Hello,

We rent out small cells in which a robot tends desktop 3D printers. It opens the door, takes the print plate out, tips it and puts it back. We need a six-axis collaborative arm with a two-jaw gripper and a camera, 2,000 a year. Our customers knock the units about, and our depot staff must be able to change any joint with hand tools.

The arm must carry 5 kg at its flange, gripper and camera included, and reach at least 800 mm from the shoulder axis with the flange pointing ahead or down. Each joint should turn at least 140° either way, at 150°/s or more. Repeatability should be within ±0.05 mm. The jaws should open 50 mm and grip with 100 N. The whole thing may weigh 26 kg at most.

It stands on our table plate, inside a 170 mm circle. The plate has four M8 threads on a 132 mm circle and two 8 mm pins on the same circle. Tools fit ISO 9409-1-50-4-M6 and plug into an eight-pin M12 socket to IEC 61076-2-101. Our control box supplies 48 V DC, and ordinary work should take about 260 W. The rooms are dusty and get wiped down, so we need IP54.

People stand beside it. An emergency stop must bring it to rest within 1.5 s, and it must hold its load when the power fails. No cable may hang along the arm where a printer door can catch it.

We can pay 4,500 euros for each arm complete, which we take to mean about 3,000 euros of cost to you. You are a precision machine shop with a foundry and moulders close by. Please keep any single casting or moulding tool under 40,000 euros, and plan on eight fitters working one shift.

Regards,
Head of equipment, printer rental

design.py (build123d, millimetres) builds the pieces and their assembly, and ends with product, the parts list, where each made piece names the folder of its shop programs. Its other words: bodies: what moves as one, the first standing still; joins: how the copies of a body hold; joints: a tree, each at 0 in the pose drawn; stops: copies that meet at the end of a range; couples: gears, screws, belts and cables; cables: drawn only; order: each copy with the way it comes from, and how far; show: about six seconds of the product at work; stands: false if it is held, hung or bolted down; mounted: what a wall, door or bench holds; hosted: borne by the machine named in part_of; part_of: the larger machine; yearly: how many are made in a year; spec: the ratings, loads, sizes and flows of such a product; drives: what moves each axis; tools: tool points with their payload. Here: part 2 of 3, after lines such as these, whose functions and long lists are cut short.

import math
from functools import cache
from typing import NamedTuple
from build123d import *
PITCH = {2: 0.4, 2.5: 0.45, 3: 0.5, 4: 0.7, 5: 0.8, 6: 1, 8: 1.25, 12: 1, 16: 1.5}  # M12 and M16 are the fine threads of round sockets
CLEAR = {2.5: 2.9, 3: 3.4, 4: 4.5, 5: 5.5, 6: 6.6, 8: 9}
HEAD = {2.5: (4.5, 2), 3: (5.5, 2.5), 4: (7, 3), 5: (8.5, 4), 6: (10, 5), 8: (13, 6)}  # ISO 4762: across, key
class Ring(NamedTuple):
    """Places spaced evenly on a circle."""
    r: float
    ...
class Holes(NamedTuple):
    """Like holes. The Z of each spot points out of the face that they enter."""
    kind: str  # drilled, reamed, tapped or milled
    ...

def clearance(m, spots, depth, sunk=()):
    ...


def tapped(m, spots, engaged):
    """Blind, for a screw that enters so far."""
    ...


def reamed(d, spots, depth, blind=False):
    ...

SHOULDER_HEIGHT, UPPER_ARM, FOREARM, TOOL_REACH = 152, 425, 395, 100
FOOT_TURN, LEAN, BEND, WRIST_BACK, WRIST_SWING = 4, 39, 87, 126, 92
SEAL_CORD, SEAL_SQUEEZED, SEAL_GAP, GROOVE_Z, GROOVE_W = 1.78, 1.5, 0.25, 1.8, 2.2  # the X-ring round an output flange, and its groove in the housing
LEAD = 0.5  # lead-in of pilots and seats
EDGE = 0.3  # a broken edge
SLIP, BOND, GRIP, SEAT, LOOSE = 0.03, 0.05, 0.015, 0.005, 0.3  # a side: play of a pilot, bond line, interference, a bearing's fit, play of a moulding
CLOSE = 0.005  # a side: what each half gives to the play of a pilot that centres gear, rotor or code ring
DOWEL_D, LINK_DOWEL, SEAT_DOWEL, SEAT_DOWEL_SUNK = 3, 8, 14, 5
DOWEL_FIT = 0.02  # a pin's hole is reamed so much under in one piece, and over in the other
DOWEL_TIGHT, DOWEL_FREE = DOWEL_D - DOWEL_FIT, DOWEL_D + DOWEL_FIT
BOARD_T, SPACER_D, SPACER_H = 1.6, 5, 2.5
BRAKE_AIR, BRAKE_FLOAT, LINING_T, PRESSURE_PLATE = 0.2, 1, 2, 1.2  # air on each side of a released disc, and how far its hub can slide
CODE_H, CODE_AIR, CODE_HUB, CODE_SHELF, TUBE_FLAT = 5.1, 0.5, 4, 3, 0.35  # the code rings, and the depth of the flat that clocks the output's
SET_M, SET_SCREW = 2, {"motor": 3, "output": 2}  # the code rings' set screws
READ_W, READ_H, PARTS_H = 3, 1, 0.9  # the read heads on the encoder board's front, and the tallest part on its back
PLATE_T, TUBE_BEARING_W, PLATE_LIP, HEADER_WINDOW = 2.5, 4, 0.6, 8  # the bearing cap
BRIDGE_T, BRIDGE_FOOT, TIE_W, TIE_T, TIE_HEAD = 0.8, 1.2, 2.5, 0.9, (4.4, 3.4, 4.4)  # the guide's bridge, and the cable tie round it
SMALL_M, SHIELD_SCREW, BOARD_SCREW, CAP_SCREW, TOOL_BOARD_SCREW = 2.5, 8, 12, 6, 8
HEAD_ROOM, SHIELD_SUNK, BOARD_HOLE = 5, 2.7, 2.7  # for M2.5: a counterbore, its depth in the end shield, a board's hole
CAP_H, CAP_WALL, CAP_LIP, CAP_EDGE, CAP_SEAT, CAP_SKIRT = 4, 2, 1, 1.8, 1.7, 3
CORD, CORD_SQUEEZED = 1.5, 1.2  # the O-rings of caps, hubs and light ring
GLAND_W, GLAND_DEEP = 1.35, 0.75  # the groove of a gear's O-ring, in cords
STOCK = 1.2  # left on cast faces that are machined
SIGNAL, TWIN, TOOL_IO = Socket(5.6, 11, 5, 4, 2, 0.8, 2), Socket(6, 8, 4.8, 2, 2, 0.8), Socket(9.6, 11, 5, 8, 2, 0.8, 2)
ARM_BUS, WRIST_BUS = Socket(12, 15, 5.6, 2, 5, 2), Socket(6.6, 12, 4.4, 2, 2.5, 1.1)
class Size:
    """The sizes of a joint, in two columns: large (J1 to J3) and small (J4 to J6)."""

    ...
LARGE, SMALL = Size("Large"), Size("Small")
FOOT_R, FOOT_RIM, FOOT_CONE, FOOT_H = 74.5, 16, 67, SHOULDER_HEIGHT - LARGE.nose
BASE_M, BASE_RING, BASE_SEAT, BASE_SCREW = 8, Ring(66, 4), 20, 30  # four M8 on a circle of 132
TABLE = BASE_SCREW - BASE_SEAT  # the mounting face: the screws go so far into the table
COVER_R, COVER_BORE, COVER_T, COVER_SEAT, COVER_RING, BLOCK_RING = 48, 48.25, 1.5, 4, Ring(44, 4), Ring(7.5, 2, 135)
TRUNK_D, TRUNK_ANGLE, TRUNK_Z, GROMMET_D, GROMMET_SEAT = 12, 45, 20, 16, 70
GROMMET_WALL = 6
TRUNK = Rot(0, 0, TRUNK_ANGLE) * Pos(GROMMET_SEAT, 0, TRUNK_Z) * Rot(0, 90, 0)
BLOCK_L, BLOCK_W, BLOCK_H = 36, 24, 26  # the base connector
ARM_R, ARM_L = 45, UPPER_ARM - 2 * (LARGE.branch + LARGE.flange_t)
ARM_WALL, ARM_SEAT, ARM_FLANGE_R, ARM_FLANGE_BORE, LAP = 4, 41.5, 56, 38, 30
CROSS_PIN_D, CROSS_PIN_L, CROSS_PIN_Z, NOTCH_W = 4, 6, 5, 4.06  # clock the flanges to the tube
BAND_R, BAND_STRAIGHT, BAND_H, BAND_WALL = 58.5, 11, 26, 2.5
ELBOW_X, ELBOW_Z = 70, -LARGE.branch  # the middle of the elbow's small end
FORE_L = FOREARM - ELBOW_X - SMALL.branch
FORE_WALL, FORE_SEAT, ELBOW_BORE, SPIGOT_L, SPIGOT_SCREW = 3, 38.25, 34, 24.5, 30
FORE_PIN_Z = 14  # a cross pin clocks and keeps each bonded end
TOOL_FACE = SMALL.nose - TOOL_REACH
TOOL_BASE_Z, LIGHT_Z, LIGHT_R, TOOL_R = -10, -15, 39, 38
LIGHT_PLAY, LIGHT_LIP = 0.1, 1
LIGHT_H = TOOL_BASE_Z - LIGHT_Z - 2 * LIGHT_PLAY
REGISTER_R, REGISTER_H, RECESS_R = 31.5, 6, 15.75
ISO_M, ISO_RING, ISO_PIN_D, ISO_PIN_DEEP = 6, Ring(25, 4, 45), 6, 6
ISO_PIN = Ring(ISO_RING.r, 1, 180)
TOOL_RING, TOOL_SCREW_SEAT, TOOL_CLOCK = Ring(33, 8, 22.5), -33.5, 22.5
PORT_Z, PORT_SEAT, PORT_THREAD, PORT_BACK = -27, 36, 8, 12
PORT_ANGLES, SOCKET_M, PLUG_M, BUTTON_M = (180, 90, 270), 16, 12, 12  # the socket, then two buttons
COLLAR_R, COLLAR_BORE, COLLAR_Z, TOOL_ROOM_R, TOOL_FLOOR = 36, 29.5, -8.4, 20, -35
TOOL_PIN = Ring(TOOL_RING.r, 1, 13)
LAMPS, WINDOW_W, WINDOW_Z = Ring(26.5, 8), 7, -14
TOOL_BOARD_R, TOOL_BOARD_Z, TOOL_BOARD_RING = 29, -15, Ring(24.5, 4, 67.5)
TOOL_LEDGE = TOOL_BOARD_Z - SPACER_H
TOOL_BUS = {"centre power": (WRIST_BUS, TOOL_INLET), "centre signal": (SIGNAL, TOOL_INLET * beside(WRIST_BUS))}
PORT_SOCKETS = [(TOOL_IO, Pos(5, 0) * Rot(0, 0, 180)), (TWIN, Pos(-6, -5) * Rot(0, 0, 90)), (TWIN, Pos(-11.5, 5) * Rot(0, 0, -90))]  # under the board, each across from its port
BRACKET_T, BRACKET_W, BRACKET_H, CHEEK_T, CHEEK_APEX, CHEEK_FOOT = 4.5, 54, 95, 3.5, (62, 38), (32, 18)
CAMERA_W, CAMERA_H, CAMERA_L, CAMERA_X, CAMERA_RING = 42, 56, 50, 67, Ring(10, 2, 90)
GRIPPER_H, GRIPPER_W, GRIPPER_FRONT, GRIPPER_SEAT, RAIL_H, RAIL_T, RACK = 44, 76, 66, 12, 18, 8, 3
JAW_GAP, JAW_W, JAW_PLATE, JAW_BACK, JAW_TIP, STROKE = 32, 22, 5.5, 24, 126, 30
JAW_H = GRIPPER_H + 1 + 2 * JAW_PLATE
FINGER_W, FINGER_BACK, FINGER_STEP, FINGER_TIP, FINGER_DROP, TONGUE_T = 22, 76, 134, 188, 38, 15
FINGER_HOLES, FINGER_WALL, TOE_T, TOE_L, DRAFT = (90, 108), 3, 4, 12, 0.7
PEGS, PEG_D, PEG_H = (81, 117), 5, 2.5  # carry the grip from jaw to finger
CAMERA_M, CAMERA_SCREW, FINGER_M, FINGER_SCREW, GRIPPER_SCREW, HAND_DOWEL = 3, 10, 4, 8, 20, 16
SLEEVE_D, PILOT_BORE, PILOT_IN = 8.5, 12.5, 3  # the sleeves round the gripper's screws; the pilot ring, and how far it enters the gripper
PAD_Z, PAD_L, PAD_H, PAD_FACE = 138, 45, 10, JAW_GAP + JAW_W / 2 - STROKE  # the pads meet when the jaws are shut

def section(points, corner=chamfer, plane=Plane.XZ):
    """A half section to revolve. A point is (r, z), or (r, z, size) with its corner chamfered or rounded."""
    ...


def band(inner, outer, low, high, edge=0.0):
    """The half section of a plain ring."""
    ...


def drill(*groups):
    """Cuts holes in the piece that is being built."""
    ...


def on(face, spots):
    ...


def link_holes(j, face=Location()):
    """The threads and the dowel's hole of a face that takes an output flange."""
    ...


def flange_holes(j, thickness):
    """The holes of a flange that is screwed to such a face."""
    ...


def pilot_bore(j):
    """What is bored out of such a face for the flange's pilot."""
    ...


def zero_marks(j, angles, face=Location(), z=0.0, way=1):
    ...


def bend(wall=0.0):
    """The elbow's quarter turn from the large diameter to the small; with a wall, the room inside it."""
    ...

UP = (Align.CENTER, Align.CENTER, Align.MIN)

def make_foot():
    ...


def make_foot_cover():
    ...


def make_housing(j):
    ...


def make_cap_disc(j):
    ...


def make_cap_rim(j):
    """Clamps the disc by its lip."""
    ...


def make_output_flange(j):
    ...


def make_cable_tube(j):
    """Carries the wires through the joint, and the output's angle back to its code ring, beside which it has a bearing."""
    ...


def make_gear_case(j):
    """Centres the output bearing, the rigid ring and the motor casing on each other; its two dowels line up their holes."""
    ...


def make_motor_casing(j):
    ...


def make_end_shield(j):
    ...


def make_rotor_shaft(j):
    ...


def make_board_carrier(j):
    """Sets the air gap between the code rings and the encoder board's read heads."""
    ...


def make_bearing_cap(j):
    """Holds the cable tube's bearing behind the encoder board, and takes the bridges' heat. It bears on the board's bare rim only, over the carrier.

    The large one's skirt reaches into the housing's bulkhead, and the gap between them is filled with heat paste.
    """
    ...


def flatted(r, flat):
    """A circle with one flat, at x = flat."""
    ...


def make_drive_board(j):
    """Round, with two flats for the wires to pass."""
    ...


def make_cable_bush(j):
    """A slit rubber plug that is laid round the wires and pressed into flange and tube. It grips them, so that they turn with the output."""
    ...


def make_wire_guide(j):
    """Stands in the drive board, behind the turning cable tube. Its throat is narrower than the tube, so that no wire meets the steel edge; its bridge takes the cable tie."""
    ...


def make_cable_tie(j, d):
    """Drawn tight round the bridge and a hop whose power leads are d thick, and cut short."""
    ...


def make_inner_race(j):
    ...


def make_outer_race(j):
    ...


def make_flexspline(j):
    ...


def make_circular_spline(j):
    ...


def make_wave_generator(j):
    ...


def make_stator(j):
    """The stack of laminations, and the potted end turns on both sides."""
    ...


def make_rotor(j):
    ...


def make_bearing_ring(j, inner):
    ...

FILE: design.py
def make_tube_bearing_ring(j, inner):
    middle, w = (j.tube_seat + j.tube_bearing_r) / 2 - 0.3, TUBE_BEARING_W
    split, seat = (middle, j.tube_seat) if inner else (middle + 0.05, j.tube_bearing_r)
    with BuildPart() as ring:
        revolve(section([(seat, 0, 0.1), (split, 0), (split, w / 2 - 1), (split + 0.6, w / 2 - 0.6), (split + 0.6, w / 2 + 0.6), (split, w / 2 + 1), (split, w), (seat, w, 0.1)]), Axis.Z)
    return ring.part


def make_wave_spring(j):
    with BuildPart() as spring:
        revolve(section(band(j.land_r, j.bearing_r - 0.3, 0, j.spring_h)), Axis.Z)
    return spring.part


def make_seam_seal(j):
    """An endless X-ring that stands in the housing's groove; two of its four lips slide on the output flange's hard, polished rim."""
    half, lip, waist = SEAL_CORD / 2, 0.3, 0.2
    with BuildPart() as seal:
        with BuildSketch(Plane.XZ):
            with Locations((j.flange_r + SEAL_SQUEEZED / 2, GROOVE_Z + GROOVE_W / 2)):
                RectangleRounded(SEAL_CORD, SEAL_CORD, lip)
                with PolarLocations(half + 0.5 - waist, 4):
                    Circle(0.5, mode=Mode.SUBTRACT)
        revolve(axis=Axis.Z)
    return seal.part


def make_lip_seal(shaft, outer, width):
    with BuildPart() as seal:
        revolve(section([(shaft + 0.8, width), (outer, width, 0.4), (outer, 0, 0.4), (outer - 0.7, 0), (outer - 0.7, width - 0.8), (shaft + 1, width - 0.8), (shaft + 0.7, 0.4), (shaft, 0.4), (shaft, 1)]), Axis.Z)
    return seal.part


def make_brake(j):
    """Pressure plate, armature and magnet with its springs; a spigot on each side."""
    front, slot = j.shield_back, j.shield_back + PRESSURE_PLATE
    with BuildPart() as brake:
        revolve(section([(j.shaft_r + 1.5, front - 1), (j.land_r - SLIP, front - 1, EDGE), (j.land_r - SLIP, front), (j.brake_r, front), (j.brake_r, j.brake_back, EDGE), (j.carrier_bore - SLIP, j.brake_back),
                         (j.carrier_bore - SLIP, j.brake_back + 1, EDGE), (j.code_r + 0.5, j.brake_back + 1), (j.code_r + 0.5, j.brake_back), (j.shaft_r + 1.5, j.brake_back)]), Axis.Z)
        revolve(section(band(0, j.carrier_bore + 0.5, slot, slot + LINING_T + 2 * BRAKE_AIR)), Axis.Z, mode=Mode.SUBTRACT)
        drill(clearance(j.brake_m, j.brake_ring.spots(j.brake_back), j.brake_h))
    return brake.part


def make_brake_disc(j):
    """Drawn released, with air on each side. The springs slide it along the shaft's flats onto the pressure plate."""
    face = j.shield_back + PRESSURE_PLATE + BRAKE_AIR
    with BuildPart() as disc:
        revolve(section(band(0, j.carrier_bore, face, face + LINING_T)), Axis.Z)
        revolve(section(band(0, j.shaft_r + 1, j.disc_z, j.disc_z + 4.5)), Axis.Z)
        with BuildSketch():
            Circle(j.journal_r)
            Rectangle(j.flats, 2 * j.shaft_r, mode=Mode.INTERSECT)
        extrude(amount=j.brake_back, mode=Mode.SUBTRACT)
    return disc.part


def radial(r, z):
    return Pos(r, 0, z) * Rot(0, 90, 0)


def set_thread(j, ring):
    bore, rim = (j.code_seat, j.code_r) if ring == "motor" else (j.tube_flat, j.code_hub_r)
    return Holes("milled", SET_M, [radial(rim, j.set_z[ring])], rim - bore + 0.2)


def set_screws(j, ring):
    return [radial((j.code_seat if ring == "motor" else j.tube_flat) + SET_SCREW[ring], j.set_z[ring])]


def make_motor_code_ring(j):
    """Sits on the rotor shaft's shoulder, held by a set screw."""
    bore, low, top = j.code_seat + CLOSE, j.brake_back + 0.3, j.brake_back + CODE_H
    with BuildPart() as ring:
        revolve(section([(bore, j.brake_back - CODE_HUB, EDGE), (j.shaft_r + 1, j.brake_back - CODE_HUB), (j.shaft_r + 1, low), (j.code_r, low), (j.code_r, top), (j.code_split + 0.3, top),
                         (j.code_split + 0.3, j.shaft_end), (bore, j.shaft_end)]), Axis.Z)
        drill(set_thread(j, "motor"))
    return ring.part


def make_output_code_ring(j):
    """Sits on the cable tube's shoulder, clocked by the flat in its bore. Its hub stands above both rings, where a key reaches the set screw."""
    rim, top, end = j.code_split - 0.3, j.brake_back + CODE_H, j.plate_z - CODE_AIR
    with BuildPart() as ring:
        revolve(section([(0, j.tube_shoulder), (rim, j.tube_shoulder, 0.2), (rim, top, 0.2), (j.code_hub_r, top), (j.code_hub_r, end, 0.2), (0, end)]), Axis.Z)
        extrude(flatted(j.tube_seat, j.tube_flat + SLIP), end, mode=Mode.SUBTRACT)
        drill(set_thread(j, "output"))
    return ring.part


def make_encoder_board(j):
    """A read head over each code ring; the other parts and a stacking header are on its back. Its bore keeps the tube's bearing in the cap."""
    with BuildPart() as board:
        revolve(section(band(j.encoder_bore, j.carrier_r - 0.2, 0, BOARD_T)), Axis.Z)
        with Locations(((j.encoder_bore + j.code_split) / 2, 0), (-(j.code_split + j.code_r) / 2, 0)):
            Box(READ_W, READ_W, READ_H, align=(Align.CENTER, Align.CENTER, Align.MAX))
        revolve(section(band(j.plate_boss + 0.5, j.carrier_bore - 0.5, BOARD_T, BOARD_T + PARTS_H)), Axis.Z)
        with Locations((*j.header, BOARD_T)):
            Box(6, 3.4, PLATE_T + SPACER_H, align=UP)
        drill(Holes("drilled", BOARD_HOLE, j.board_ring.spots(BOARD_T), BOARD_T))
    return board.part


def make_gap_pad(j):
    with BuildPart() as pad:
        with BuildSketch():
            with Locations(j.pad_at):
                RectangleRounded(*j.pad_size, 3.5)
        extrude(amount=SPACER_H)
    return pad.part


def make_spacer():
    with BuildPart() as spacer:
        revolve(section(band(BOARD_HOLE / 2, SPACER_D / 2, -SPACER_H, 0)), Axis.Z)
    return spacer.part


def make_socket(kind):
    """The wires leave at x = 0 toward +X."""
    with BuildPart() as socket:
        Box(kind.length, kind.width - 1.2, kind.height - 0.6, align=(Align.MAX, Align.CENTER, Align.MIN))
        with Locations((-0.4 * kind.length, 0, 0)):
            Box(0.6 * kind.length, kind.width, kind.height, align=(Align.MAX, Align.CENTER, Align.MIN))
    return socket.part


# ---------------------------------------------------------------- upper arm and forearm


def tube_section(r, wall, seat, length):
    """A tube whose ends are bored for spigots, which are etched, primed and bonded with epoxy. Cross pins set the axes at both ends parallel."""
    return [(seat, 0, LEAD), (r, 0, EDGE), (r, length, EDGE), (seat, length, LEAD), (seat, length - LAP - 2), (r - wall, length - LAP - 3), (r - wall, LAP + 3), (seat, LAP + 2)]


CROSS_HOLE = reamed(CROSS_PIN_D - DOWEL_FIT, [Pos(ARM_SEAT, 0, LARGE.flange_t + CROSS_PIN_Z) * Rot(0, 90, 0)], 5)


def make_upper_arm_tube():
    with BuildPart() as tube:
        revolve(section(tube_section(ARM_R, ARM_WALL, ARM_SEAT, ARM_L)), Axis.Z)
        with BuildSketch(Plane.YZ):  # a notch in each end for the flange's pin
            with Locations((0, 0), (0, ARM_L)):
                SlotCenterToCenter(2 * CROSS_PIN_Z + 1, NOTCH_W, rotation=90)
        extrude(amount=ARM_R, mode=Mode.SUBTRACT)
    return tube.part


def tube_flange_section():
    j = LARGE
    return [(ARM_FLANGE_BORE, -j.pilot_h, LEAD), (j.pilot_r - SLIP, -j.pilot_h, LEAD), (j.pilot_r - SLIP, 0), (ARM_FLANGE_R, 0, EDGE), (ARM_FLANGE_R, j.flange_t, LEAD),
            (ARM_SEAT - BOND, j.flange_t), (ARM_SEAT - BOND, j.flange_t + LAP, 1), (ARM_FLANGE_BORE, j.flange_t + LAP, LEAD)]


def make_tube_flange():
    with BuildPart() as flange:
        revolve(section(tube_flange_section()), Axis.Z)
        drill(*flange_holes(LARGE, LARGE.flange_t), CROSS_HOLE)
    return flange.part


def make_band():
    """Hides a flange's screws, and grips the tube with its lip."""
    lip = ARM_R - 1
    with BuildPart() as ring:
        revolve(section([(BAND_R - BAND_WALL + 0.1, 0), (BAND_R, 0), (BAND_R - 0.1, BAND_STRAIGHT, 2), (ARM_R + 1.5, BAND_H, 0.8), (lip, BAND_H), (lip, BAND_H - 2),
                         (BAND_R - BAND_WALL, BAND_STRAIGHT - 0.8, 1)], fillet), Axis.Z)
    return ring.part


ELBOW_END = Pos(ELBOW_X, 0, ELBOW_Z) * Rot(0, 90, 0)
FORE_HOLES = reamed(CROSS_PIN_D + DOWEL_FIT, [Rot(0, 0, 180) * radial(SMALL.r, z) for z in (FORE_PIN_Z, FORE_L - FORE_PIN_Z)], FORE_WALL + 0.5)
ELBOW_HOLE = reamed(CROSS_PIN_D - DOWEL_FIT, [ELBOW_END * Rot(0, 0, 180) * radial(FORE_SEAT, FORE_PIN_Z)], FORE_SEAT - ELBOW_BORE + 0.5)
SPIGOT_HOLE = reamed(CROSS_PIN_D - DOWEL_FIT, [radial(FORE_SEAT, FORE_PIN_Z)], FORE_SEAT - SMALL.pilot_r - 1)


def elbow_room(prints=0.0):
    """The hollow that the sand core leaves."""
    j = LARGE
    with BuildPart() as room:
        add(bend(j.wall))
        with Locations((ELBOW_X - 6, 0, -j.link_t)):
            Box(4 * j.r, 4 * j.r, 4 * j.r, align=(Align.MAX, Align.CENTER, Align.MAX), mode=Mode.INTERSECT)
        fillet(room.faces().filter_by(GeomType.PLANE).edges(), 1.5)
        with Locations((0, 0, -j.link_t - 1)):
            Cylinder(j.pilot_r - STOCK, j.link_t + 1 + prints, align=UP)
        with Locations(ELBOW_END * Pos(0, 0, -7)):
            Cylinder(ELBOW_BORE, 7 + LAP + prints, align=UP)
    return room.part


def elbow_holes():
    return [*link_holes(LARGE), zero_marks(LARGE, [90])]


def make_elbow():
    with BuildPart() as elbow:
        add(bend())
        revolve(ELBOW_END * section([(0, 0), (FORE_SEAT - BOND, 0), (FORE_SEAT - BOND, LAP, 1), (0, LAP)]), Axis((0, 0, ELBOW_Z), (1, 0, 0)))
        add(elbow_room(), mode=Mode.SUBTRACT)
        revolve(section(pilot_bore(LARGE)), Axis.Z, mode=Mode.SUBTRACT)
        drill(*elbow_holes(), ELBOW_HOLE)
    return elbow.part


def make_forearm_tube():
    """Its two cross pins are filled and painted over."""
    with BuildPart() as tube:
        revolve(section(tube_section(SMALL.r, FORE_WALL, FORE_SEAT, FORE_L)), Axis.Z)
        drill(FORE_HOLES)
    return tube.part


def wrist_spigot_section():
    j = SMALL
    return [(j.pilot_r - 2.5, -j.pilot_h, EDGE), (j.pilot_r - SLIP, -j.pilot_h, LEAD), (j.pilot_r - SLIP, 0), (FORE_SEAT - BOND, 0, EDGE), (FORE_SEAT - BOND, SPIGOT_L, LEAD),
            (j.pilot_r + 1.5, SPIGOT_L, LEAD), (j.pilot_r + 1.5, 6), (j.pilot_r - 2.5, 2)]


def wrist_spigot_holes():
    return [clearance(SMALL.m, SMALL.link_ring.spots(0, -1), SPIGOT_L), reamed(DOWEL_FREE, SMALL.link_dowel.spots(0, -1), LINK_DOWEL / 2 + 1, True)]


def make_wrist_spigot():
    with BuildPart() as spigot:
        revolve(section(wrist_spigot_section()), Axis.Z)
        drill(*wrist_spigot_holes(), SPIGOT_HOLE)
    return spigot.part


# ---------------------------------------------------------------- tool end


def tool_base_section():
    j = SMALL
    return [(COLLAR_R + SLIP, TOOL_BASE_Z, EDGE), (j.r, TOOL_BASE_Z, 1), (j.r, 0, EDGE), (j.pilot_r, 0, LEAD), (j.pilot_r, COLLAR_Z, EDGE), (COLLAR_R + SLIP, COLLAR_Z)]


def tool_base_holes():
    return {"top": [*link_holes(SMALL, Rot(0, 0, TOOL_CLOCK)), zero_marks(SMALL, [180])],
            "bottom": [tapped(SMALL.m, TOOL_RING.spots(COLLAR_Z, -1), SPIGOT_SCREW + TOOL_SCREW_SEAT - COLLAR_Z), reamed(DOWEL_FREE, TOOL_PIN.spots(COLLAR_Z, -1), LINK_DOWEL / 2 + 0.3, True)]}


def make_tool_base():
    with BuildPart() as base:
        revolve(section(tool_base_section()), Axis.Z)
        for holes in tool_base_holes().values():
            drill(*holes)
    return base.part


def make_light_ring():
    """Floats between two O-rings, which lie in its rebates."""
    bore, lip, low = COLLAR_R + 0.2, LIGHT_R - LIGHT_LIP, CORD_SQUEEZED - LIGHT_PLAY
    with BuildPart() as ring:
        revolve(section([(bore + 0.05, low), (lip - 0.05, low, 0.3), (lip, 0), (LIGHT_R, 0), (LIGHT_R - 0.1, LIGHT_H), (lip, LIGHT_H), (lip - 0.05, LIGHT_H - low, 0.3), (bore, LIGHT_H - low)], fillet), Axis.Z)
    return ring.part


def tool_flange_section():
    """Face, register and recess to ISO 9409-1-50-4-M6."""
    step = TOOL_FACE + REGISTER_H
    return [(0, step), (RECESS_R, step), (RECESS_R, TOOL_FACE, LEAD), (REGISTER_R, TOOL_FACE, LEAD), (REGISTER_R, step), (TOOL_R, step, LEAD), (TOOL_R, LIGHT_Z, EDGE), (COLLAR_R, LIGHT_Z),
            (COLLAR_R, COLLAR_Z, EDGE), (COLLAR_BORE, COLLAR_Z, EDGE), (COLLAR_BORE, TOOL_LEDGE), (TOOL_ROOM_R, TOOL_LEDGE, EDGE), (TOOL_ROOM_R, TOOL_FLOOR), (0, TOOL_FLOOR)]


PORTS = [Rot(0, 0, angle) * Pos(PORT_SEAT, 0, PORT_Z) * Rot(0, 90, 0) for angle in PORT_ANGLES]


def tool_flange_holes():
    return {"face": [clearance(SMALL.m, TOOL_RING.spots(TOOL_FACE, -1), COLLAR_Z - TOOL_FACE, (6, TOOL_SCREW_SEAT - TOOL_FACE)), tapped(ISO_M, ISO_RING.spots(TOOL_FACE, -1), GRIPPER_SCREW - GRIPPER_SEAT),
                     reamed(ISO_PIN_D, ISO_PIN.spots(TOOL_FACE, -1), ISO_PIN_DEEP, True)],
            "back": [tapped(SMALL_M, TOOL_BOARD_RING.spots(TOOL_LEDGE), TOOL_BOARD_SCREW - BOARD_T - SPACER_H), reamed(DOWEL_TIGHT, TOOL_PIN.spots(COLLAR_Z), LINK_DOWEL / 2, True)],
            **{f"port {k}": [Holes("milled", m + 3, [port * Pos(0, 0, 3)], 3), Holes("tapped", m, [port], PORT_THREAD + 1.6 * PITCH[m], m - PITCH[m], 18)]
               for k, (port, m) in enumerate(zip(PORTS, (SOCKET_M, BUTTON_M, BUTTON_M)), 1)}}


def make_tool_flange():
    with BuildPart() as flange:
        revolve(section(tool_flange_section()), Axis.Z)
        with Locations(*LAMPS.spots(WINDOW_Z)):  # the lamps' windows
            Box(COLLAR_R, WINDOW_W, COLLAR_Z - WINDOW_Z, align=(Align.MIN, Align.CENTER, Align.MIN), mode=Mode.SUBTRACT)
        for holes in tool_flange_holes().values():
            drill(*holes)
    return flange.part


def make_tool_board():
    with BuildPart() as board:
        Cylinder(TOOL_BOARD_R, BOARD_T, align=UP)
        drill(Holes("drilled", BOARD_HOLE, TOOL_BOARD_RING.spots(BOARD_T), BOARD_T))
    return board.part


def port_body(m):
    """The half section of what lies in and on a port's thread."""
    return [(0, -PORT_BACK), (4.5, -PORT_BACK), (4.5, -PORT_THREAD), (m / 2, -PORT_THREAD, LEAD), (m / 2, 0), (m / 2 + 1, 0), (m / 2 + 1, 1.8, 0.5)]


def make_teach_button():
    with BuildPart() as button:
        revolve(section([*port_body(BUTTON_M), (5, 1.8), (5, 1.4), (4.6, 1.4), (4.6, 2), (0, 2)]), Axis.Z)
    return button.part


def make_tool_socket():
    """Flush M12 socket to IEC 61076-2-101: M16 x 1.5 outside, the plug's M12 x 1 inside, round its contact insert."""
    with BuildPart() as socket:
        revolve(section([*port_body(SOCKET_M), (PLUG_M / 2, 1.8), (PLUG_M / 2, -5), (4.05, -5), (4.05, 1.5, EDGE), (0, 1.5)]), Axis.Z)
    return socket.part


# ---------------------------------------------------------------- gripper and camera


def make_tool_plug():
    with BuildPart() as plug:
        revolve(section([(0, 2), (4.15, 2), (4.15, -5), (PLUG_M / 2, -5, LEAD), (PLUG_M / 2, 3), (7.3, 3, LEAD), (7.3, 11, LEAD), (7, 11), (7, 30, 1), (4, 46), (0, 46)]), Axis.Z)
    return plug.part


def make_lead_coupler():
    """Two mated round plugs in the gripper's lead."""
    with BuildPart() as coupler:
        revolve(section([(0, -24), (3.5, -24), (5.5, -8), (7, -8), (7, 8), (5.5, 8), (3.5, 24), (0, 24)]), Axis.Z)
    return coupler.part


HAND_PIN = Ring(ISO_PIN.r, 1)
BRACKET_BORE, BRACKET_PIN = 2 * RECESS_R + 0.04, reamed(ISO_PIN_D + DOWEL_FIT, HAND_PIN.spots(0, -1), BRACKET_T)  # locate the camera


def make_camera_bracket(stock=0.0):
    """A plate between flange and gripper, with two cheeks that guard the camera. Steel sleeves take the screws' force through it.

    With stock, it is as moulded: the bore for the pilot ring is small, and the dowel has no hole yet.
    """
    (foot, shoulder), (apex, height) = CHEEK_FOOT, CHEEK_APEX
    with BuildPart() as bracket:
        with BuildSketch(Plane.XY.offset(BRACKET_T)):
            with Locations(*[(foot, side * (BRACKET_W - CHEEK_T - 0.4) / 2) for side in (1, -1)]):
                Rectangle(BRACKET_H - foot - 0.2, CHEEK_T, align=(Align.MIN, Align.CENTER))
        extrude(amount=height, taper=DRAFT)
        with BuildSketch(Plane.XZ):
            Polygon((foot, 0), (BRACKET_H, 0), (BRACKET_H, BRACKET_T + 1), (apex, height), (foot, shoulder), align=None)
        extrude(amount=BRACKET_W, both=True, mode=Mode.INTERSECT)
        with BuildSketch():
            Circle(REGISTER_R)
            Rectangle(BRACKET_H, BRACKET_W, align=(Align.MIN, Align.CENTER))
        extrude(amount=BRACKET_T, taper=DRAFT)
        revolve(section([(0, 0), (BRACKET_BORE / 2 - stock, 0), (BRACKET_BORE / 2 - 0.8 * stock, BRACKET_T), (0, BRACKET_T)]), Axis.Z, mode=Mode.SUBTRACT)
        drill(Holes("drilled", SLEEVE_D - 0.08, ISO_RING.spots(BRACKET_T), BRACKET_T), clearance(CAMERA_M, on(Pos(CAMERA_X, 0), CAMERA_RING.spots(BRACKET_T)), BRACKET_T))
        if not stock:
            drill(BRACKET_PIN)
    return bracket.part


def make_bracket_sleeve():
    with BuildPart() as sleeve:
        revolve(section(band(CLEAR[ISO_M] / 2, SLEEVE_D / 2, 0, BRACKET_T, 0.15)), Axis.Z)
    return sleeve.part


def pilot_ring_section():
    return band(PILOT_BORE, RECESS_R - 2 * CLOSE, -REGISTER_H, BRACKET_T + PILOT_IN, LEAD)


def make_pilot_ring():
    """Centres bracket and gripper in the 31.5 H7 recess of ISO 9409-1."""
    with BuildPart() as ring:
        revolve(section(pilot_ring_section()), Axis.Z)
    return ring.part


CAMERA_THREADS = Holes("milled", CAMERA_M, CAMERA_RING.spots(0, -1), 7)


def make_camera():
    with BuildPart() as camera:
        Box(CAMERA_H, CAMERA_W, CAMERA_L, align=UP)
        fillet(camera.edges().filter_by(Axis.Z), 5)
        with Locations((8, 0, CAMERA_L)):
            Cylinder(14, 10, align=UP)
        with Locations((8, 0, CAMERA_L + 8)):
            Cylinder(11, 2, align=UP, mode=Mode.SUBTRACT)
        drill(CAMERA_THREADS)
    return camera.part


def make_gripper_body():
    """Motor, brake, rack drive and rail, on a base to ISO 9409-1-50-4-M6; its screws lie in four deep channels."""
    rail = 2 * (JAW_GAP + JAW_W)
    with BuildPart() as body:
        with BuildSketch(Plane.XY.offset(BRACKET_T)):
            RectangleRounded(GRIPPER_H, GRIPPER_W, 8)
        extrude(amount=GRIPPER_FRONT - BRACKET_T)
        revolve(section([(0, BRACKET_T), (REGISTER_R, BRACKET_T, EDGE), (REGISTER_R, GRIPPER_SEAT, LEAD), (0, GRIPPER_SEAT)]), Axis.Z)
        with Locations((0, 0, GRIPPER_FRONT)):
            Box(RAIL_H - 6, rail, RAIL_T, align=UP)
            with Locations((0, 0, RAIL_T / 2)):
                Box(RAIL_H, rail, RAIL_T / 2, align=UP)
            with Locations((0, 0), (0, rail / 2 + JAW_GAP - STROKE), (0, -rail / 2 - JAW_GAP + STROKE)):  # the jaws' stops
                Box(RAIL_H, 2 * (JAW_GAP - STROKE), RAIL_T + 4, align=UP)
        drill(clearance(ISO_M, ISO_RING.spots(GRIPPER_FRONT), GRIPPER_FRONT - BRACKET_T, (11, GRIPPER_FRONT - GRIPPER_SEAT)),
              Holes("milled", 2 * RECESS_R, [Pos(0, 0, BRACKET_T) * Rot(180, 0, 0)], PILOT_IN + 0.2),
              Holes("milled", ISO_PIN_D + DOWEL_FIT, HAND_PIN.spots(BRACKET_T, -1), HAND_DOWEL - ISO_PIN_DEEP - BRACKET_T + 0.5))
    return body.part


def jaw_spots(places):
    return [Pos(way * JAW_H / 2, 0, z) * Rot(0, 90 * way, 0) for way in (1, -1) for z in places]


JAW_THREADS = Holes("milled", FINGER_M, jaw_spots(FINGER_HOLES), JAW_PLATE)


def make_gripper_jaw():
    """A carriage on the rail, with two side plates and the knuckle's pin between them."""
    with BuildPart() as jaw:
        with BuildSketch(Plane.YZ):
            with Locations((0, (JAW_BACK + JAW_TIP) / 2)):
                RectangleRounded(JAW_W, JAW_TIP - JAW_BACK, 9)
        extrude(amount=JAW_H / 2, both=True)
        Box(JAW_H - 2 * JAW_PLATE, JAW_W, 2 * JAW_TIP, align=UP, mode=Mode.SUBTRACT)
        with Locations((0, 0, GRIPPER_FRONT + 0.5)):
            Box(JAW_H, JAW_W, 2 * RAIL_T, align=UP)
            Box(RAIL_H - 6 + 0.1, JAW_W, RAIL_T / 2, align=UP, mode=Mode.SUBTRACT)
        with Locations((0, 0, GRIPPER_FRONT + 0.75 * RAIL_T)):
            Box(RAIL_H + 0.1, JAW_W, RAIL_T / 2 + 0.1, mode=Mode.SUBTRACT)
        with Locations((0, 0, JAW_TIP - 9)):
            Cylinder(4, JAW_H, rotation=(0, 90, 0))
        with Locations((0.5, 0, GRIPPER_FRONT + RAIL_T + 4.5)):  # its rack, and the way for the other jaw's
            Box(RACK, JAW_GAP + JAW_W / 2 + RACK, RACK, align=(Align.MIN, Align.MAX, Align.MIN))
        with Locations((-0.5 - RACK / 2, 0, GRIPPER_FRONT + RAIL_T + 4.5 + RACK / 2)):
            Box(RACK + 0.4, JAW_W, RACK + 0.4, mode=Mode.SUBTRACT)
        drill(JAW_THREADS, Holes("milled", PEG_D, jaw_spots(PEGS), PEG_H + 0.5))
    return jaw.part


def make_jaw_knuckle():
    with BuildPart() as knuckle:
        with Locations((0, 0, GRIPPER_FRONT + 0.5 + 2 * RAIL_T)):
            Box(RAIL_H, JAW_W, JAW_TIP + 6 - GRIPPER_FRONT - 2 * RAIL_T, align=UP)
        fillet(knuckle.edges().filter_by(Axis.X).group_by(Axis.Z)[-1], 6)
        with Locations((0, 0, JAW_TIP - 9)):
            Cylinder(4, RAIL_H, rotation=(0, 90, 0), mode=Mode.SUBTRACT)
    return knuckle.part


FINGER_SEATS = [Pos(-FINGER_WALL, 0, z) * Rot(0, -90, 0) for z in FINGER_HOLES]

def make_finger():
    """Hangs under a jaw: a tongue that grips the print plate's tab, and a toe that pushes the door."""
    length, width = FINGER_STEP - FINGER_BACK, FINGER_W - 1
    sole = Plane((-FINGER_DROP, 0, FINGER_BACK + length / 2), x_dir=(0, 1, 0), z_dir=(1, 0, 0))
    with BuildPart() as finger:
        with BuildSketch(sole):
            Rectangle(FINGER_W, length)
        extrude(amount=FINGER_DROP, taper=DRAFT)
        with BuildSketch(sole):  # hollow from below
            RectangleRounded(FINGER_W - 2 * FINGER_WALL, length - 2 * FINGER_WALL, 2)
        extrude(amount=FINGER_DROP - FINGER_WALL, taper=DRAFT, mode=Mode.SUBTRACT)
        for top, thick, end in ((0, TONGUE_T, FINGER_TIP), (TOE_T - FINGER_DROP, TOE_T, FINGER_STEP + TOE_L)):
            with BuildSketch(Plane((top - thick / 2, 0, FINGER_STEP - 1))):
                RectangleRounded(thick, width, 1.5)
            extrude(amount=end - FINGER_STEP + 1, taper=DRAFT)
        with BuildSketch(Plane((-TONGUE_T / 2, 0, FINGER_STEP))):  # the tongue is hollow from its tip
            RectangleRounded(TONGUE_T - 2 * FINGER_WALL - 1, width - 2 * FINGER_WALL - 1, 1)
        extrude(amount=FINGER_TIP - FINGER_STEP, taper=-DRAFT, mode=Mode.SUBTRACT)
        with BuildSketch(Plane.XZ):
            Polygon((0, FINGER_TIP), (-TONGUE_T, FINGER_TIP), (-TONGUE_T, FINGER_TIP - 4), align=None)
        extrude(amount=FINGER_W, both=True, mode=Mode.SUBTRACT)
        for z in PEGS:
            peg = section([(0, 0), (PEG_D / 2 - 0.1, 0), (PEG_D / 2 - 0.13, PEG_H, EDGE), (0, PEG_H)])
            revolve(Pos(0, 0, z) * Rot(0, 90, 0) * peg, Axis((0, 0, z), (1, 0, 0)))
        drill(clearance(FINGER_M, FINGER_SEATS, FINGER_WALL))
    return finger.part


def make_finger_pad():
    """A rubber wedge that makes up for the tongue's draft, so that the two gripping faces are parallel."""
    thick = lambda x: PAD_FACE - (FINGER_W - 1) / 2 + (PAD_Z + x - FINGER_STEP + 1) * math.tan(math.radians(DRAFT))
    with BuildPart() as pad:
        with BuildSketch(Plane.XZ):
            Polygon((0, 0), (PAD_L, 0), (PAD_L, thick(PAD_L)), (0, thick(0)), align=None)
        extrude(amount=PAD_H / 2, both=True)
        fillet(pad.edges().filter_by(Axis.Z), 2)
    return pad.part


# ---------------------------------------------------------------- standard parts


@cache
def make_screw(m, length):
    """ISO 4762."""
    head, key = HEAD[m]
    with BuildPart() as screw:
        revolve(section([(0, -length), (m / 2, -length, 0.12 * m), (m / 2, 0), (head / 2, 0), (head / 2, m, 0.1 * m), (0, m)]), Axis.Z)
        with BuildSketch(Plane.XY.offset(m)):
            RegularPolygon(key / 2, 6, major_radius=False)
        extrude(amount=-0.55 * m, mode=Mode.SUBTRACT)
    return screw.part


@cache
def make_button_screw(length=CAP_SCREW):
    """ISO 7380, M2.5."""
    with BuildPart() as screw:
        revolve(section([(0, -length), (SMALL_M / 2, -length, 0.3), (SMALL_M / 2, 0), (2.35, 0), (2.35, 0.3), (1.8, 1), (1, 1.4), (0, 1.4)]), Axis.Z)
        with BuildSketch(Plane.XY.offset(1.4)):
            RegularPolygon(0.75, 6, major_radius=False)
        extrude(amount=-1, mode=Mode.SUBTRACT)
    return screw.part


@cache
def make_set_screw(length):
    """ISO 4026."""
    with BuildPart() as screw:
        revolve(section([(0, -length), (SET_M / 2, -length, 0.12 * SET_M), (SET_M / 2, 0), (0, 0)]), Axis.Z)
        with BuildSketch():
            RegularPolygon(0.45, 6, major_radius=False)
        extrude(amount=-0.4 * length, mode=Mode.SUBTRACT)
    return screw.part


@cache
def make_dowel(d, length):
    """ISO 2338."""
    with BuildPart() as dowel:
        revolve(section([(0, 0), (d / 2, 0, 0.1 * d), (d / 2, length, 0.1 * d), (0, length)]), Axis.Z)
    return dowel.part


@cache
def make_coiled_pin(d, length):
    """ISO 8748. It is sold 0.2 over its drilled hole and winds up in it, so it bears lightly and follows two holes that are 0.1 out of line."""
    r = d / 2 + GRIP
    with BuildPart() as pin:
        revolve(section([(d / 4, 0), (r, 0, 0.1 * d), (r, length, 0.1 * d), (d / 4, length)]), Axis.Z)
    return pin.part


def make_o_ring(bore, cord=CORD):
    with BuildPart() as ring:
        Torus((bore + cord) / 2, cord / 2)
    return ring.part


def make_grommet():
    """Squeezed in its hole, with a bead behind the wall."""
    waist, bead = GROMMET_D / 2 + 0.35, -GROMMET_WALL - 0.5
    with BuildPart() as grommet:
        revolve(section([(TRUNK_D / 2, bead - 2), (waist - 1, bead - 2), (waist + 0.6, bead), (waist, bead), (waist, 0), (10, 0), (10, 3, 1), (TRUNK_D / 2, 3)]), Axis.Z)
    return grommet.part


BLOCK_THREADS = Holes("milled", SMALL_M, BLOCK_RING.spots(0, -1), 6)


def make_base_connector():
    with BuildPart() as block:
        Box(BLOCK_L, BLOCK_W, BLOCK_H, rotation=(0, 0, TRUNK_ANGLE), align=UP)
        chamfer(block.edges().group_by(Axis.Z)[-1], 2)
        drill(BLOCK_THREADS)
    return block.part


# ---------------------------------------------------------------- where everything stands


class Stage(NamedTuple):
    """One joint: the frame and body of its housing, and those of the link on its output."""
    name: str
    size: Size
    case: Location
    out: Location
    case_body: str
    out_body: str
    twist: float  # of the wires from case to out; they are straight in the middle of the travel
    travel: tuple

    def bush(self):
        return self.case * Rot(0, 0, 180 + self.twist) * Pos(0, 0, self.size.boss_z)

    def board(self):
        """The drive board's top."""
        return self.case * Pos(0, 0, self.size.board_z + BOARD_T)


def stage(name, size, bodies, turn, limit, angle, case=None, out=None):
    case, out, twist = (case, case * Rot(0, 0, turn), angle) if out is None else (out * Rot(0, 0, -turn), out, -angle)
    return Stage(name, size, case, out, *bodies, twist, (-limit - angle, limit - angle))


FOOT = Pos(0, 0, TABLE) * Rot(0, 0, FOOT_TURN)
J1 = stage("J1", LARGE, ("shoulder", "base"), FOOT_TURN - 180, 175, -FOOT_TURN, out=FOOT * Pos(0, 0, FOOT_H))
J2 = stage("J2", LARGE, ("upper arm", "shoulder"), 180 - LEAN, 175, LEAN, out=J1.case * LARGE.branch_face)
J3 = stage("J3", LARGE, ("upper arm", "forearm"), BEND - 180, 160, BEND, case=J2.case * Pos(UPPER_ARM, 0, 0) * Rot(0, 0, 180))
J4 = stage("J4", SMALL, ("forearm", "wrist 1"), WRIST_BACK - 180, 175, WRIST_BACK, case=J3.out * Pos(FOREARM, 0, SMALL.nose + ELBOW_Z) * Rot(0, 180, 0))
J5 = stage("J5", SMALL, ("wrist 1", "wrist 2"), WRIST_SWING - 180, 175, WRIST_SWING, case=J4.out * SMALL.branch_face.inverse())
J6 = stage("J6", SMALL, ("wrist 2", "tool"), TOOL_CLOCK, 175, 0, case=J5.out * SMALL.branch_face.inverse())
STAGES = [J1, J2, J3, J4, J5, J6]
ARM_ENDS = [J2.case * LARGE.branch_face, J3.case * LARGE.branch_face]
WRIST_END = J4.case * SMALL.branch_face
TOOL = J6.case
HAND = TOOL * Pos(0, 0, TOOL_FACE) * Rot(0, 180, 0)
CAMERA = HAND * Pos(CAMERA_X, 0, BRACKET_T)
JAWS = [HAND * Rot(0, 0, turn) * Pos(0, JAW_GAP + JAW_W / 2) for turn in (0, 180)]
FINGERS = [HAND * Pos(-JAW_H / 2, side * (JAW_GAP + JAW_W / 2)) for side in (1, -1)]
PADS = [finger * Location(Plane((-TONGUE_T / 2, -side * PAD_FACE, PAD_Z), x_dir=(0, 0, 1), z_dir=(0, side, 0))) for finger, side in zip(FINGERS, (1, -1))]
FORE_PINS = [J3.out * ELBOW_END * spot for spot in FORE_HOLES.spots]
TOOL_BOARD = TOOL * Pos(0, 0, TOOL_BOARD_Z)
UNDER_BOARD = [TOOL_BOARD * place * Rot(180, 0, 0) for kind, place in PORT_SOCKETS]
COUPLER = HAND * Location(Plane((84, 48, -10), z_dir=(-0.7, 0.4, 0.6)))


def cases(j, piece, spots=(Location(),)):
    """Copies of a piece that stands with the housing, in all three joints of one size."""
    return [s.case * spot * piece for s in STAGES if s.size is j for spot in spots]


def outputs(j, piece, spots=(Location(),)):
    """Copies of a piece that turns with the output."""
    return [s.out * spot * piece for s in STAGES if s.size is j for spot in spots]


def level(*heights):
    return [Pos(0, 0, z) for z in heights]


def bearings(j):
    return level(j.casing_floor - j.bearing_w, j.rear_bearing)


def gear_o_rings(j):
    return level(*(z + way * GLAND_DEEP * j.gear_cord / 2 for z, way in j.gear_faces))


def sockets(j, *names):
    return [Pos(0, 0, j.board_z + BOARD_T) * j.sockets[name][1] for name in names]


if __name__ == "__main__":
    L, S = LARGE, SMALL
    assembly = Compound(children=[
        FOOT * make_foot(),  # Foot-1
        FOOT * Pos(0, 0, COVER_SEAT - COVER_T) * make_foot_cover(),  # Foot cover-1
        FOOT * Pos(0, 0, COVER_SEAT) * make_base_connector(),  # Base connector-1
        FOOT * TRUNK * make_grommet(),  # Grommet-1
        *[FOOT * spot * make_button_screw() for ring in (COVER_RING, BLOCK_RING) for spot in ring.spots(COVER_SEAT - COVER_T, -1)],  # Cover screw
        *[FOOT * spot * make_screw(BASE_M, BASE_SCREW) for spot in BASE_RING.spots(BASE_SEAT)],  # Base screw

        *cases(L, make_housing(L)),  # Large housing
        *cases(L, make_cap_disc(L), level(L.end)),  # Large cap disc
        *cases(L, make_cap_rim(L), level(L.end)),  # Large cap rim
        *cases(L, make_o_ring(L.o_ring), level(L.end - 0.7 * CORD)),  # Large cap O-ring
        *cases(L, make_button_screw(), L.cap_ring.spots(L.end + CAP_SEAT)),  # Large cap screw
        *cases(L, make_seam_seal(L)),  # Large seam seal
        *outputs(L, make_output_flange(L)),  # Large output flange
        *outputs(L, make_cable_tube(L)),  # Large cable tube
        *[s.bush() * make_cable_bush(L) for s in (J1, J2, J3)],  # Large cable bush
        *outputs(L, make_screw(L.m, L.link_screw), L.link_ring.spots(L.flange_t)),  # Large link screw
        *outputs(L, make_dowel(DOWEL_D, LINK_DOWEL), L.link_dowel.spots(-LINK_DOWEL / 2)),  # Large link dowel
        *outputs(L, make_screw(L.hub_m, L.hub_screw), L.hub_ring.spots(-L.pilot_h, -1)),  # Large hub screw
        *outputs(L, make_coiled_pin(*L.hub_pin), L.hub_pins.spots(L.hub_pin_z)),  # Large hub pin
        *outputs(L, make_o_ring(L.hub_o_ring), level(L.hub_z - CORD_SQUEEZED / 2)),  # Large hub O-ring
        *outputs(L, make_inner_race(L)),  # Large output bearing inner ring
        *cases(L, make_outer_race(L)),  # Large output bearing outer ring
        *outputs(L, make_flexspline(L)),  # Large flexspline
        *outputs(L, make_screw(L.hub_m, L.cup_screw), L.cup_ring.spots(L.cup_z + L.cup_boss_t)),  # Large cup screw
        *outputs(L, make_coiled_pin(*L.cup_pin), L.cup_pins.spots(L.cup_z + L.cup_boss_t, -1)),  # Large cup pin
        *cases(L, make_circular_spline(L)),  # Large circular spline
        *cases(L, make_wave_generator(L)),  # Large wave generator
        *cases(L, make_lip_seal(L.tube_r, L.journal_r, 3), level(L.cup_end - L.cam_hub)),  # Large tube seal
        *cases(L, make_gear_case(L)),  # Large gear case
        *cases(L, make_dowel(DOWEL_D, LINK_DOWEL), L.gear_dowel.spots(L.race_back - LINK_DOWEL / 2)),  # Large race dowel
        *cases(L, make_dowel(DOWEL_D, L.spline_dowel), L.gear_dowel.spots(L.cup_end + LINK_DOWEL / 2, -1)),  # Large spline dowel
        *cases(L, make_o_ring(L.gear_o_ring, L.gear_cord), gear_o_rings(L)),  # Large gear O-ring
        *cases(L, make_screw(L.m, L.tie_screw), L.tie_ring.spots(L.race_front, -1)),  # Large tie screw
        *cases(L, make_motor_casing(L)),  # Large motor casing
        *cases(L, make_lip_seal(L.shaft_r, L.seal_r, L.seal_w), level(L.cup_end)),  # Large shaft seal
        *cases(L, make_stator(L)),  # Large stator
        *cases(L, make_rotor(L)),  # Large rotor
        *cases(L, make_rotor_shaft(L)),  # Large rotor shaft
        *cases(L, make_bearing_ring(L, True), bearings(L)),  # Large rotor bearing inner ring
        *cases(L, make_bearing_ring(L, False), bearings(L)),  # Large rotor bearing outer ring
        *cases(L, make_wave_spring(L), level(L.rear_bearing + L.bearing_w)),  # Large wave spring
        *cases(L, make_end_shield(L)),  # Large end shield
        *cases(L, make_screw(SMALL_M, SHIELD_SCREW), L.shield_ring.spots(L.shield_back - SHIELD_SUNK)),  # Large shield screw
        *cases(L, make_dowel(DOWEL_D, SEAT_DOWEL), L.seat_dowel.spots(L.casing_end - SEAT_DOWEL_SUNK)),  # Large seat dowel
        *cases(L, make_screw(L.m, L.seat_screw), L.seat_ring.spots(L.shield_back + L.bulkhead_t)),  # Large seat screw
        *cases(L, make_brake(L)),  # Large brake
        *cases(L, make_brake_disc(L)),  # Large brake disc
        *cases(L, make_board_carrier(L)),  # Large board carrier
        *cases(L, make_screw(L.brake_m, L.brake_screw), L.brake_ring.spots(L.brake_back + L.carrier_floor)),  # Large brake screw
        *cases(L, make_motor_code_ring(L)),  # Large motor code ring
        *cases(L, make_set_screw(SET_SCREW["motor"]), set_screws(L, "motor")),  # Large motor ring screw
        *outputs(L, make_output_code_ring(L)),  # Large output code ring
        *outputs(L, make_set_screw(SET_SCREW["output"]), set_screws(L, "output")),  # Large output ring screw
        *cases(L, make_encoder_board(L), level(L.encoder_z)),  # Large encoder board
        *cases(L, make_bearing_cap(L)),  # Large bearing cap
        *cases(L, make_tube_bearing_ring(L, True), level(L.plate_z)),  # Large tube bearing inner ring
        *cases(L, make_tube_bearing_ring(L, False), level(L.plate_z)),  # Large tube bearing outer ring
        *cases(L, make_gap_pad(L), level(L.plate_z + PLATE_T)),  # Large gap pad
        *cases(L, make_spacer(), L.board_ring.spots(L.board_z)),  # Large board spacer
        *cases(L, make_drive_board(L), level(L.board_z)),  # Large drive board
        *cases(L, make_screw(SMALL_M, BOARD_SCREW), L.board_ring.spots(L.board_z + BOARD_T)),  # Large board screw
        *cases(L, make_socket(L.power), sockets(L, "centre power", "branch power")),  # Large bus socket
        *cases(L, make_socket(SIGNAL), sockets(L, "centre signal", "branch signal")),  # Large signal socket
        *cases(L, make_socket(L.motor), sockets(L, "motor")),  # Large motor socket
        *cases(L, make_socket(TWIN), sockets(L, "brake")),  # Large brake socket
        *cases(L, make_socket(WRIST_BUS), sockets(L, "wrist power")),  # Large wrist socket
        *cases(L, make_wire_guide(L), level(L.board_z + BOARD_T)),  # Large wire guide
        *[s.board() * make_cable_tie(L, L.wire) for s in (J1, J2)],  # Large cable tie
        J3.board() * make_cable_tie(L, S.wire),  # Elbow cable tie-1

        *cases(S, make_housing(S)),  # Small housing
        *cases(S, make_cap_disc(S), level(S.end)),  # Small cap disc
        *cases(S, make_cap_rim(S), level(S.end)),  # Small cap rim
        *cases(S, make_o_ring(S.o_ring), level(S.end - 0.7 * CORD)),  # Small cap O-ring
        *cases(S, make_button_screw(), S.cap_ring.spots(S.end + CAP_SEAT)),  # Small cap screw
        *cases(S, make_seam_seal(S)),  # Small seam seal
        *outputs(S, make_output_flange(S)),  # Small output flange
        *outputs(S, make_cable_tube(S)),  # Small cable tube
        *[s.bush() * make_cable_bush(S) for s in (J4, J5, J6)],  # Small cable bush
        *outputs(S, make_screw(S.m, S.link_screw), S.link_ring.spots(S.flange_t)),  # Small link screw
        *outputs(S, make_dowel(DOWEL_D, LINK_DOWEL), S.link_dowel.spots(-LINK_DOWEL / 2)),  # Small link dowel
        *outputs(S, make_screw(S.hub_m, S.hub_screw), S.hub_ring.spots(-S.pilot_h, -1)),  # Small hub screw
        *outputs(S, make_coiled_pin(*S.hub_pin), S.hub_pins.spots(S.hub_pin_z)),  # Small hub pin
        *outputs(S, make_o_ring(S.hub_o_ring), level(S.hub_z - CORD_SQUEEZED / 2)),  # Small hub O-ring
        *outputs(S, make_inner_race(S)),  # Small output bearing inner ring
        *cases(S, make_outer_race(S)),  # Small output bearing outer ring
        *outputs(S, make_flexspline(S)),  # Small flexspline
        *outputs(S, make_screw(S.hub_m, S.cup_screw), S.cup_ring.spots(S.cup_z + S.cup_boss_t)),  # Small cup screw
        *outputs(S, make_coiled_pin(*S.cup_pin), S.cup_pins.spots(S.cup_z + S.cup_boss_t, -1)),  # Small cup pin
        *cases(S, make_circular_spline(S)),  # Small circular spline
        *cases(S, make_wave_generator(S)),  # Small wave generator
        *cases(S, make_lip_seal(S.tube_r, S.journal_r, 3), level(S.cup_end - S.cam_hub)),  # Small tube seal
        *cases(S, make_gear_case(S)),  # Small gear case
        *cases(S, make_dowel(DOWEL_D, LINK_DOWEL), S.gear_dowel.spots(S.race_back - LINK_DOWEL / 2)),  # Small race dowel
        *cases(S, make_dowel(DOWEL_D, S.spline_dowel), S.gear_dowel.spots(S.cup_end + LINK_DOWEL / 2, -1)),  # Small spline dowel
        *cases(S, make_o_ring(S.gear_o_ring, S.gear_cord), gear_o_rings(S)),  # Small gear O-ring
        *cases(S, make_screw(S.m, S.tie_screw), S.tie_ring.spots(S.race_front, -1)),  # Small tie screw
        *cases(S, make_motor_casing(S)),  # Small motor casing
        *cases(S, make_lip_seal(S.shaft_r, S.seal_r, S.seal_w), level(S.cup_end)),  # Small shaft seal
        *cases(S, make_stator(S)),  # Small stator
        *cases(S, make_rotor(S)),  # Small rotor
        *cases(S, make_rotor_shaft(S)),  # Small rotor shaft
        *cases(S, make_bearing_ring(S, True), bearings(S)),  # Small rotor bearing inner ring
        *cases(S, make_bearing_ring(S, False), bearings(S)),  # Small rotor bearing outer ring
        *cases(S, make_wave_spring(S), level(S.rear_bearing + S.bearing_w)),  # Small wave spring
        *cases(S, make_end_shield(S)),  # Small end shield
        *cases(S, make_screw(SMALL_M, SHIELD_SCREW), S.shield_ring.spots(S.shield_back - SHIELD_SUNK)),  # Small shield screw
        *cases(S, make_dowel(DOWEL_D, SEAT_DOWEL), S.seat_dowel.spots(S.casing_end - SEAT_DOWEL_SUNK)),  # Small seat dowel
        *cases(S, make_screw(S.m, S.seat_screw), S.seat_ring.spots(S.shield_back + S.bulkhead_t)),  # Small seat screw
        *cases(S, make_brake(S)),  # Small brake
        *cases(S, make_brake_disc(S)),  # Small brake disc
        *cases(S, make_board_carrier(S)),  # Small board carrier
        *cases(S, make_screw(S.brake_m, S.brake_screw), S.brake_ring.spots(S.brake_back + S.carrier_floor)),  # Small brake screw
        *cases(S, make_motor_code_ring(S)),  # Small motor code ring
        *cases(S, make_set_screw(SET_SCREW["motor"]), set_screws(S, "motor")),  # Small motor ring screw
        *outputs(S, make_output_code_ring(S)),  # Small output code ring
        *outputs(S, make_set_screw(SET_SCREW["output"]), set_screws(S, "output")),  # Small output ring screw
        *cases(S, make_encoder_board(S), level(S.encoder_z)),  # Small encoder board
        *cases(S, make_bearing_cap(S)),  # Small bearing cap
        *cases(S, make_tube_bearing_ring(S, True), level(S.plate_z)),  # Small tube bearing inner ring
        *cases(S, make_tube_bearing_ring(S, False), level(S.plate_z)),  # Small tube bearing outer ring
        *cases(S, make_gap_pad(S), level(S.plate_z + PLATE_T)),  # Small gap pad
        *cases(S, make_spacer(), S.board_ring.spots(S.board_z)),  # Small board spacer
        *cases(S, make_drive_board(S), level(S.board_z)),  # Small drive board
        *cases(S, make_screw(SMALL_M, BOARD_SCREW), S.board_ring.spots(S.board_z + BOARD_T)),  # Small board screw
        *cases(S, make_socket(S.power), sockets(S, "centre power", "branch power")),  # Small bus socket
        *cases(S, make_socket(SIGNAL), sockets(S, "centre signal", "branch signal")),  # Small signal socket
        *cases(S, make_socket(S.motor), sockets(S, "motor")),  # Small motor socket
        *cases(S, make_socket(TWIN), sockets(S, "brake")),  # Small brake socket
        *cases(S, make_wire_guide(S), level(S.board_z + BOARD_T)),  # Small wire guide
        *cases(S, make_cable_tie(S, S.wire), level(S.board_z + BOARD_T)),  # Small cable tie

        ARM_ENDS[0] * Pos(0, 0, L.flange_t) * make_upper_arm_tube(),  # Upper arm tube-1
        *[end * make_tube_flange() for end in ARM_ENDS],  # Tube flange
        *[end * make_band() for end in ARM_ENDS],  # Band
        *[end * spot * make_screw(L.m, L.link_screw) for end in ARM_ENDS for spot in L.link_ring.spots(L.flange_t)],  # Tube screw
        *[end * spot * make_dowel(DOWEL_D, LINK_DOWEL) for end in ARM_ENDS for spot in L.link_dowel.spots(-LINK_DOWEL / 2)],  # Tube dowel
        *[end * CROSS_HOLE.spots[0] * Pos(0, 0, -3.4) * make_dowel(CROSS_PIN_D, CROSS_PIN_L) for end in ARM_ENDS],  # Cross pin
        J3.out * make_elbow(),  # Elbow-1
        J3.out * ELBOW_END * make_forearm_tube(),  # Forearm tube-1
        WRIST_END * make_wrist_spigot(),  # Wrist spigot-1
        *[WRIST_END * spot * make_screw(S.m, SPIGOT_SCREW) for spot in S.link_ring.spots(SPIGOT_L)],  # Spigot screw
        WRIST_END * S.link_dowel.spots(-LINK_DOWEL / 2)[0] * make_dowel(DOWEL_D, LINK_DOWEL),  # Spigot dowel-1
        *[pin * Pos(0, 0, -CROSS_PIN_L - 0.1) * make_dowel(CROSS_PIN_D, CROSS_PIN_L) for pin in FORE_PINS],  # Forearm pin

        TOOL * make_tool_base(),  # Tool base-1
        TOOL * Pos(0, 0, LIGHT_Z + LIGHT_PLAY) * make_light_ring(),  # Light ring-1
        *[TOOL * spot * make_o_ring(2 * COLLAR_R) for spot in level(LIGHT_Z + CORD_SQUEEZED / 2, TOOL_BASE_Z - CORD_SQUEEZED / 2)],  # Light O-ring
        TOOL * make_tool_flange(),  # Tool flange-1
        *[TOOL * spot * make_screw(S.m, SPIGOT_SCREW) for spot in TOOL_RING.spots(TOOL_SCREW_SEAT, -1)],  # Tool screw
        TOOL * TOOL_PIN.spots(COLLAR_Z - LINK_DOWEL / 2)[0] * make_dowel(DOWEL_D, LINK_DOWEL),  # Tool dowel-1
        TOOL_BOARD * make_tool_board(),  # Tool board-1
        *[TOOL_BOARD * spot * make_spacer() for spot in TOOL_BOARD_RING.spots()],  # Tool board spacer
        *[TOOL_BOARD * spot * make_button_screw(TOOL_BOARD_SCREW) for spot in TOOL_BOARD_RING.spots(BOARD_T)],  # Tool board screw
        TOOL_BOARD * Pos(0, 0, BOARD_T) * TOOL_BUS["centre power"][1] * make_socket(S.power),  # Tool bus socket-1
        TOOL_BOARD * Pos(0, 0, BOARD_T) * TOOL_BUS["centre signal"][1] * make_socket(SIGNAL),  # Tool signal socket-1
        UNDER_BOARD[0] * make_socket(TOOL_IO),  # Port lead socket-1
        *[place * make_socket(TWIN) for place in UNDER_BOARD[1:]],  # Button lead socket
        TOOL * PORTS[0] * make_tool_socket(),  # Tool socket-1
        *[TOOL * port * make_teach_button() for port in PORTS[1:]],  # Teach button

        HAND * Pos(ISO_PIN.r, 0, -ISO_PIN_DEEP) * make_dowel(ISO_PIN_D, HAND_DOWEL),  # Hand dowel-1
        HAND * make_pilot_ring(),  # Pilot ring-1
        HAND * make_camera_bracket(),  # Camera bracket-1
        *[HAND * spot * make_bracket_sleeve() for spot in ISO_RING.spots()],  # Bracket sleeve
        CAMERA * make_camera(),  # Camera-1
        *[CAMERA * spot * make_screw(CAMERA_M, CAMERA_SCREW) for spot in CAMERA_RING.spots(-BRACKET_T, -1)],  # Camera screw
        HAND * make_gripper_body(),  # Gripper body-1
        *[HAND * spot * make_screw(ISO_M, GRIPPER_SCREW) for spot in ISO_RING.spots(GRIPPER_SEAT)],  # Gripper screw
        *[jaw * make_gripper_jaw() for jaw in JAWS],  # Gripper jaw
        *[jaw * make_jaw_knuckle() for jaw in JAWS],  # Jaw knuckle
        *[finger * make_finger() for finger in FINGERS],  # Finger
        *[pad * make_finger_pad() for pad in PADS],  # Finger pad
        *[finger * seat * make_screw(FINGER_M, FINGER_SCREW) for finger in FINGERS for seat in FINGER_SEATS],  # Finger screw
        TOOL * PORTS[0] * make_tool_plug(),  # Tool plug-1
        COUPLER * make_lead_coupler(),  # Lead coupler-1
    ])


# ---------------------------------------------------------------- the product


def xyz(place):
    return [round(v, 3) for v in place.position]


def heading(frame, x=0.0, y=0.0, z=1.0):
    return [round(v, 6) for v in ((frame * Pos(x, y, z)).position - frame.position).normalized()]


def threads(*groups):
    return [{"male": False, "d": h.d, "pitch": PITCH[h.d], "from": xyz(spot), "to": xyz(spot * Pos(0, 0, -h.depth))} for h in groups for spot in h.spots]


def screw(m, length, grade=""):
    return {"bought": f"ISO4762 M{m:g}x{length} {grade}".strip()}


def dowel(d, length):
    return {"bought": f"ISO2338 {d}x{length}"}


def coiled_pin(d, length):
    return bought(f"coiled pin {d} x {length}, heavy duty, ISO 8748", "blackened steel", "spring steel", round(0.0046 * d * d * length, 1))


def male(m, top, tip):
    return {"male": True, "d": m, "pitch": PITCH[m], "from": [0, 0, top], "to": [0, 0, tip]}


def plug(kind, amps, finish, grams):
    return bought(f"{kind.ways}-way keyed angle socket and latching plug, pitch {kind.pitch}, 60 V {amps} A", finish, "PA6", grams)


def made(name, material, finish):
    return {name: {"folder": name.lower().replace(" ", "_"), "material": material, "finish": finish}}


def bought(name, finish, material, grams, **more):
    return {"bought": name, "finish": finish, "material": material, "grams": grams, **more}


WHITE, CAST, BAR = "#ecebe2 paint", "aluminium A356", "aluminium 6061-T6"  # the castings are in the T6 temper too
BUTTON_SCREW = {"bought": f"ISO7380 M{SMALL_M}x{CAP_SCREW}"}
PIN = dowel(DOWEL_D, LINK_DOWEL)
CABLE_TIE = bought(f"cable tie {TIE_W} x 100, heat stabilised", "black plastic", "PA6", 0.1)
SPACER = bought(f"solder-on spacer {SPACER_D} x {BOARD_HOLE} x {SPACER_H}", "tin", "brass C360", 0.3)
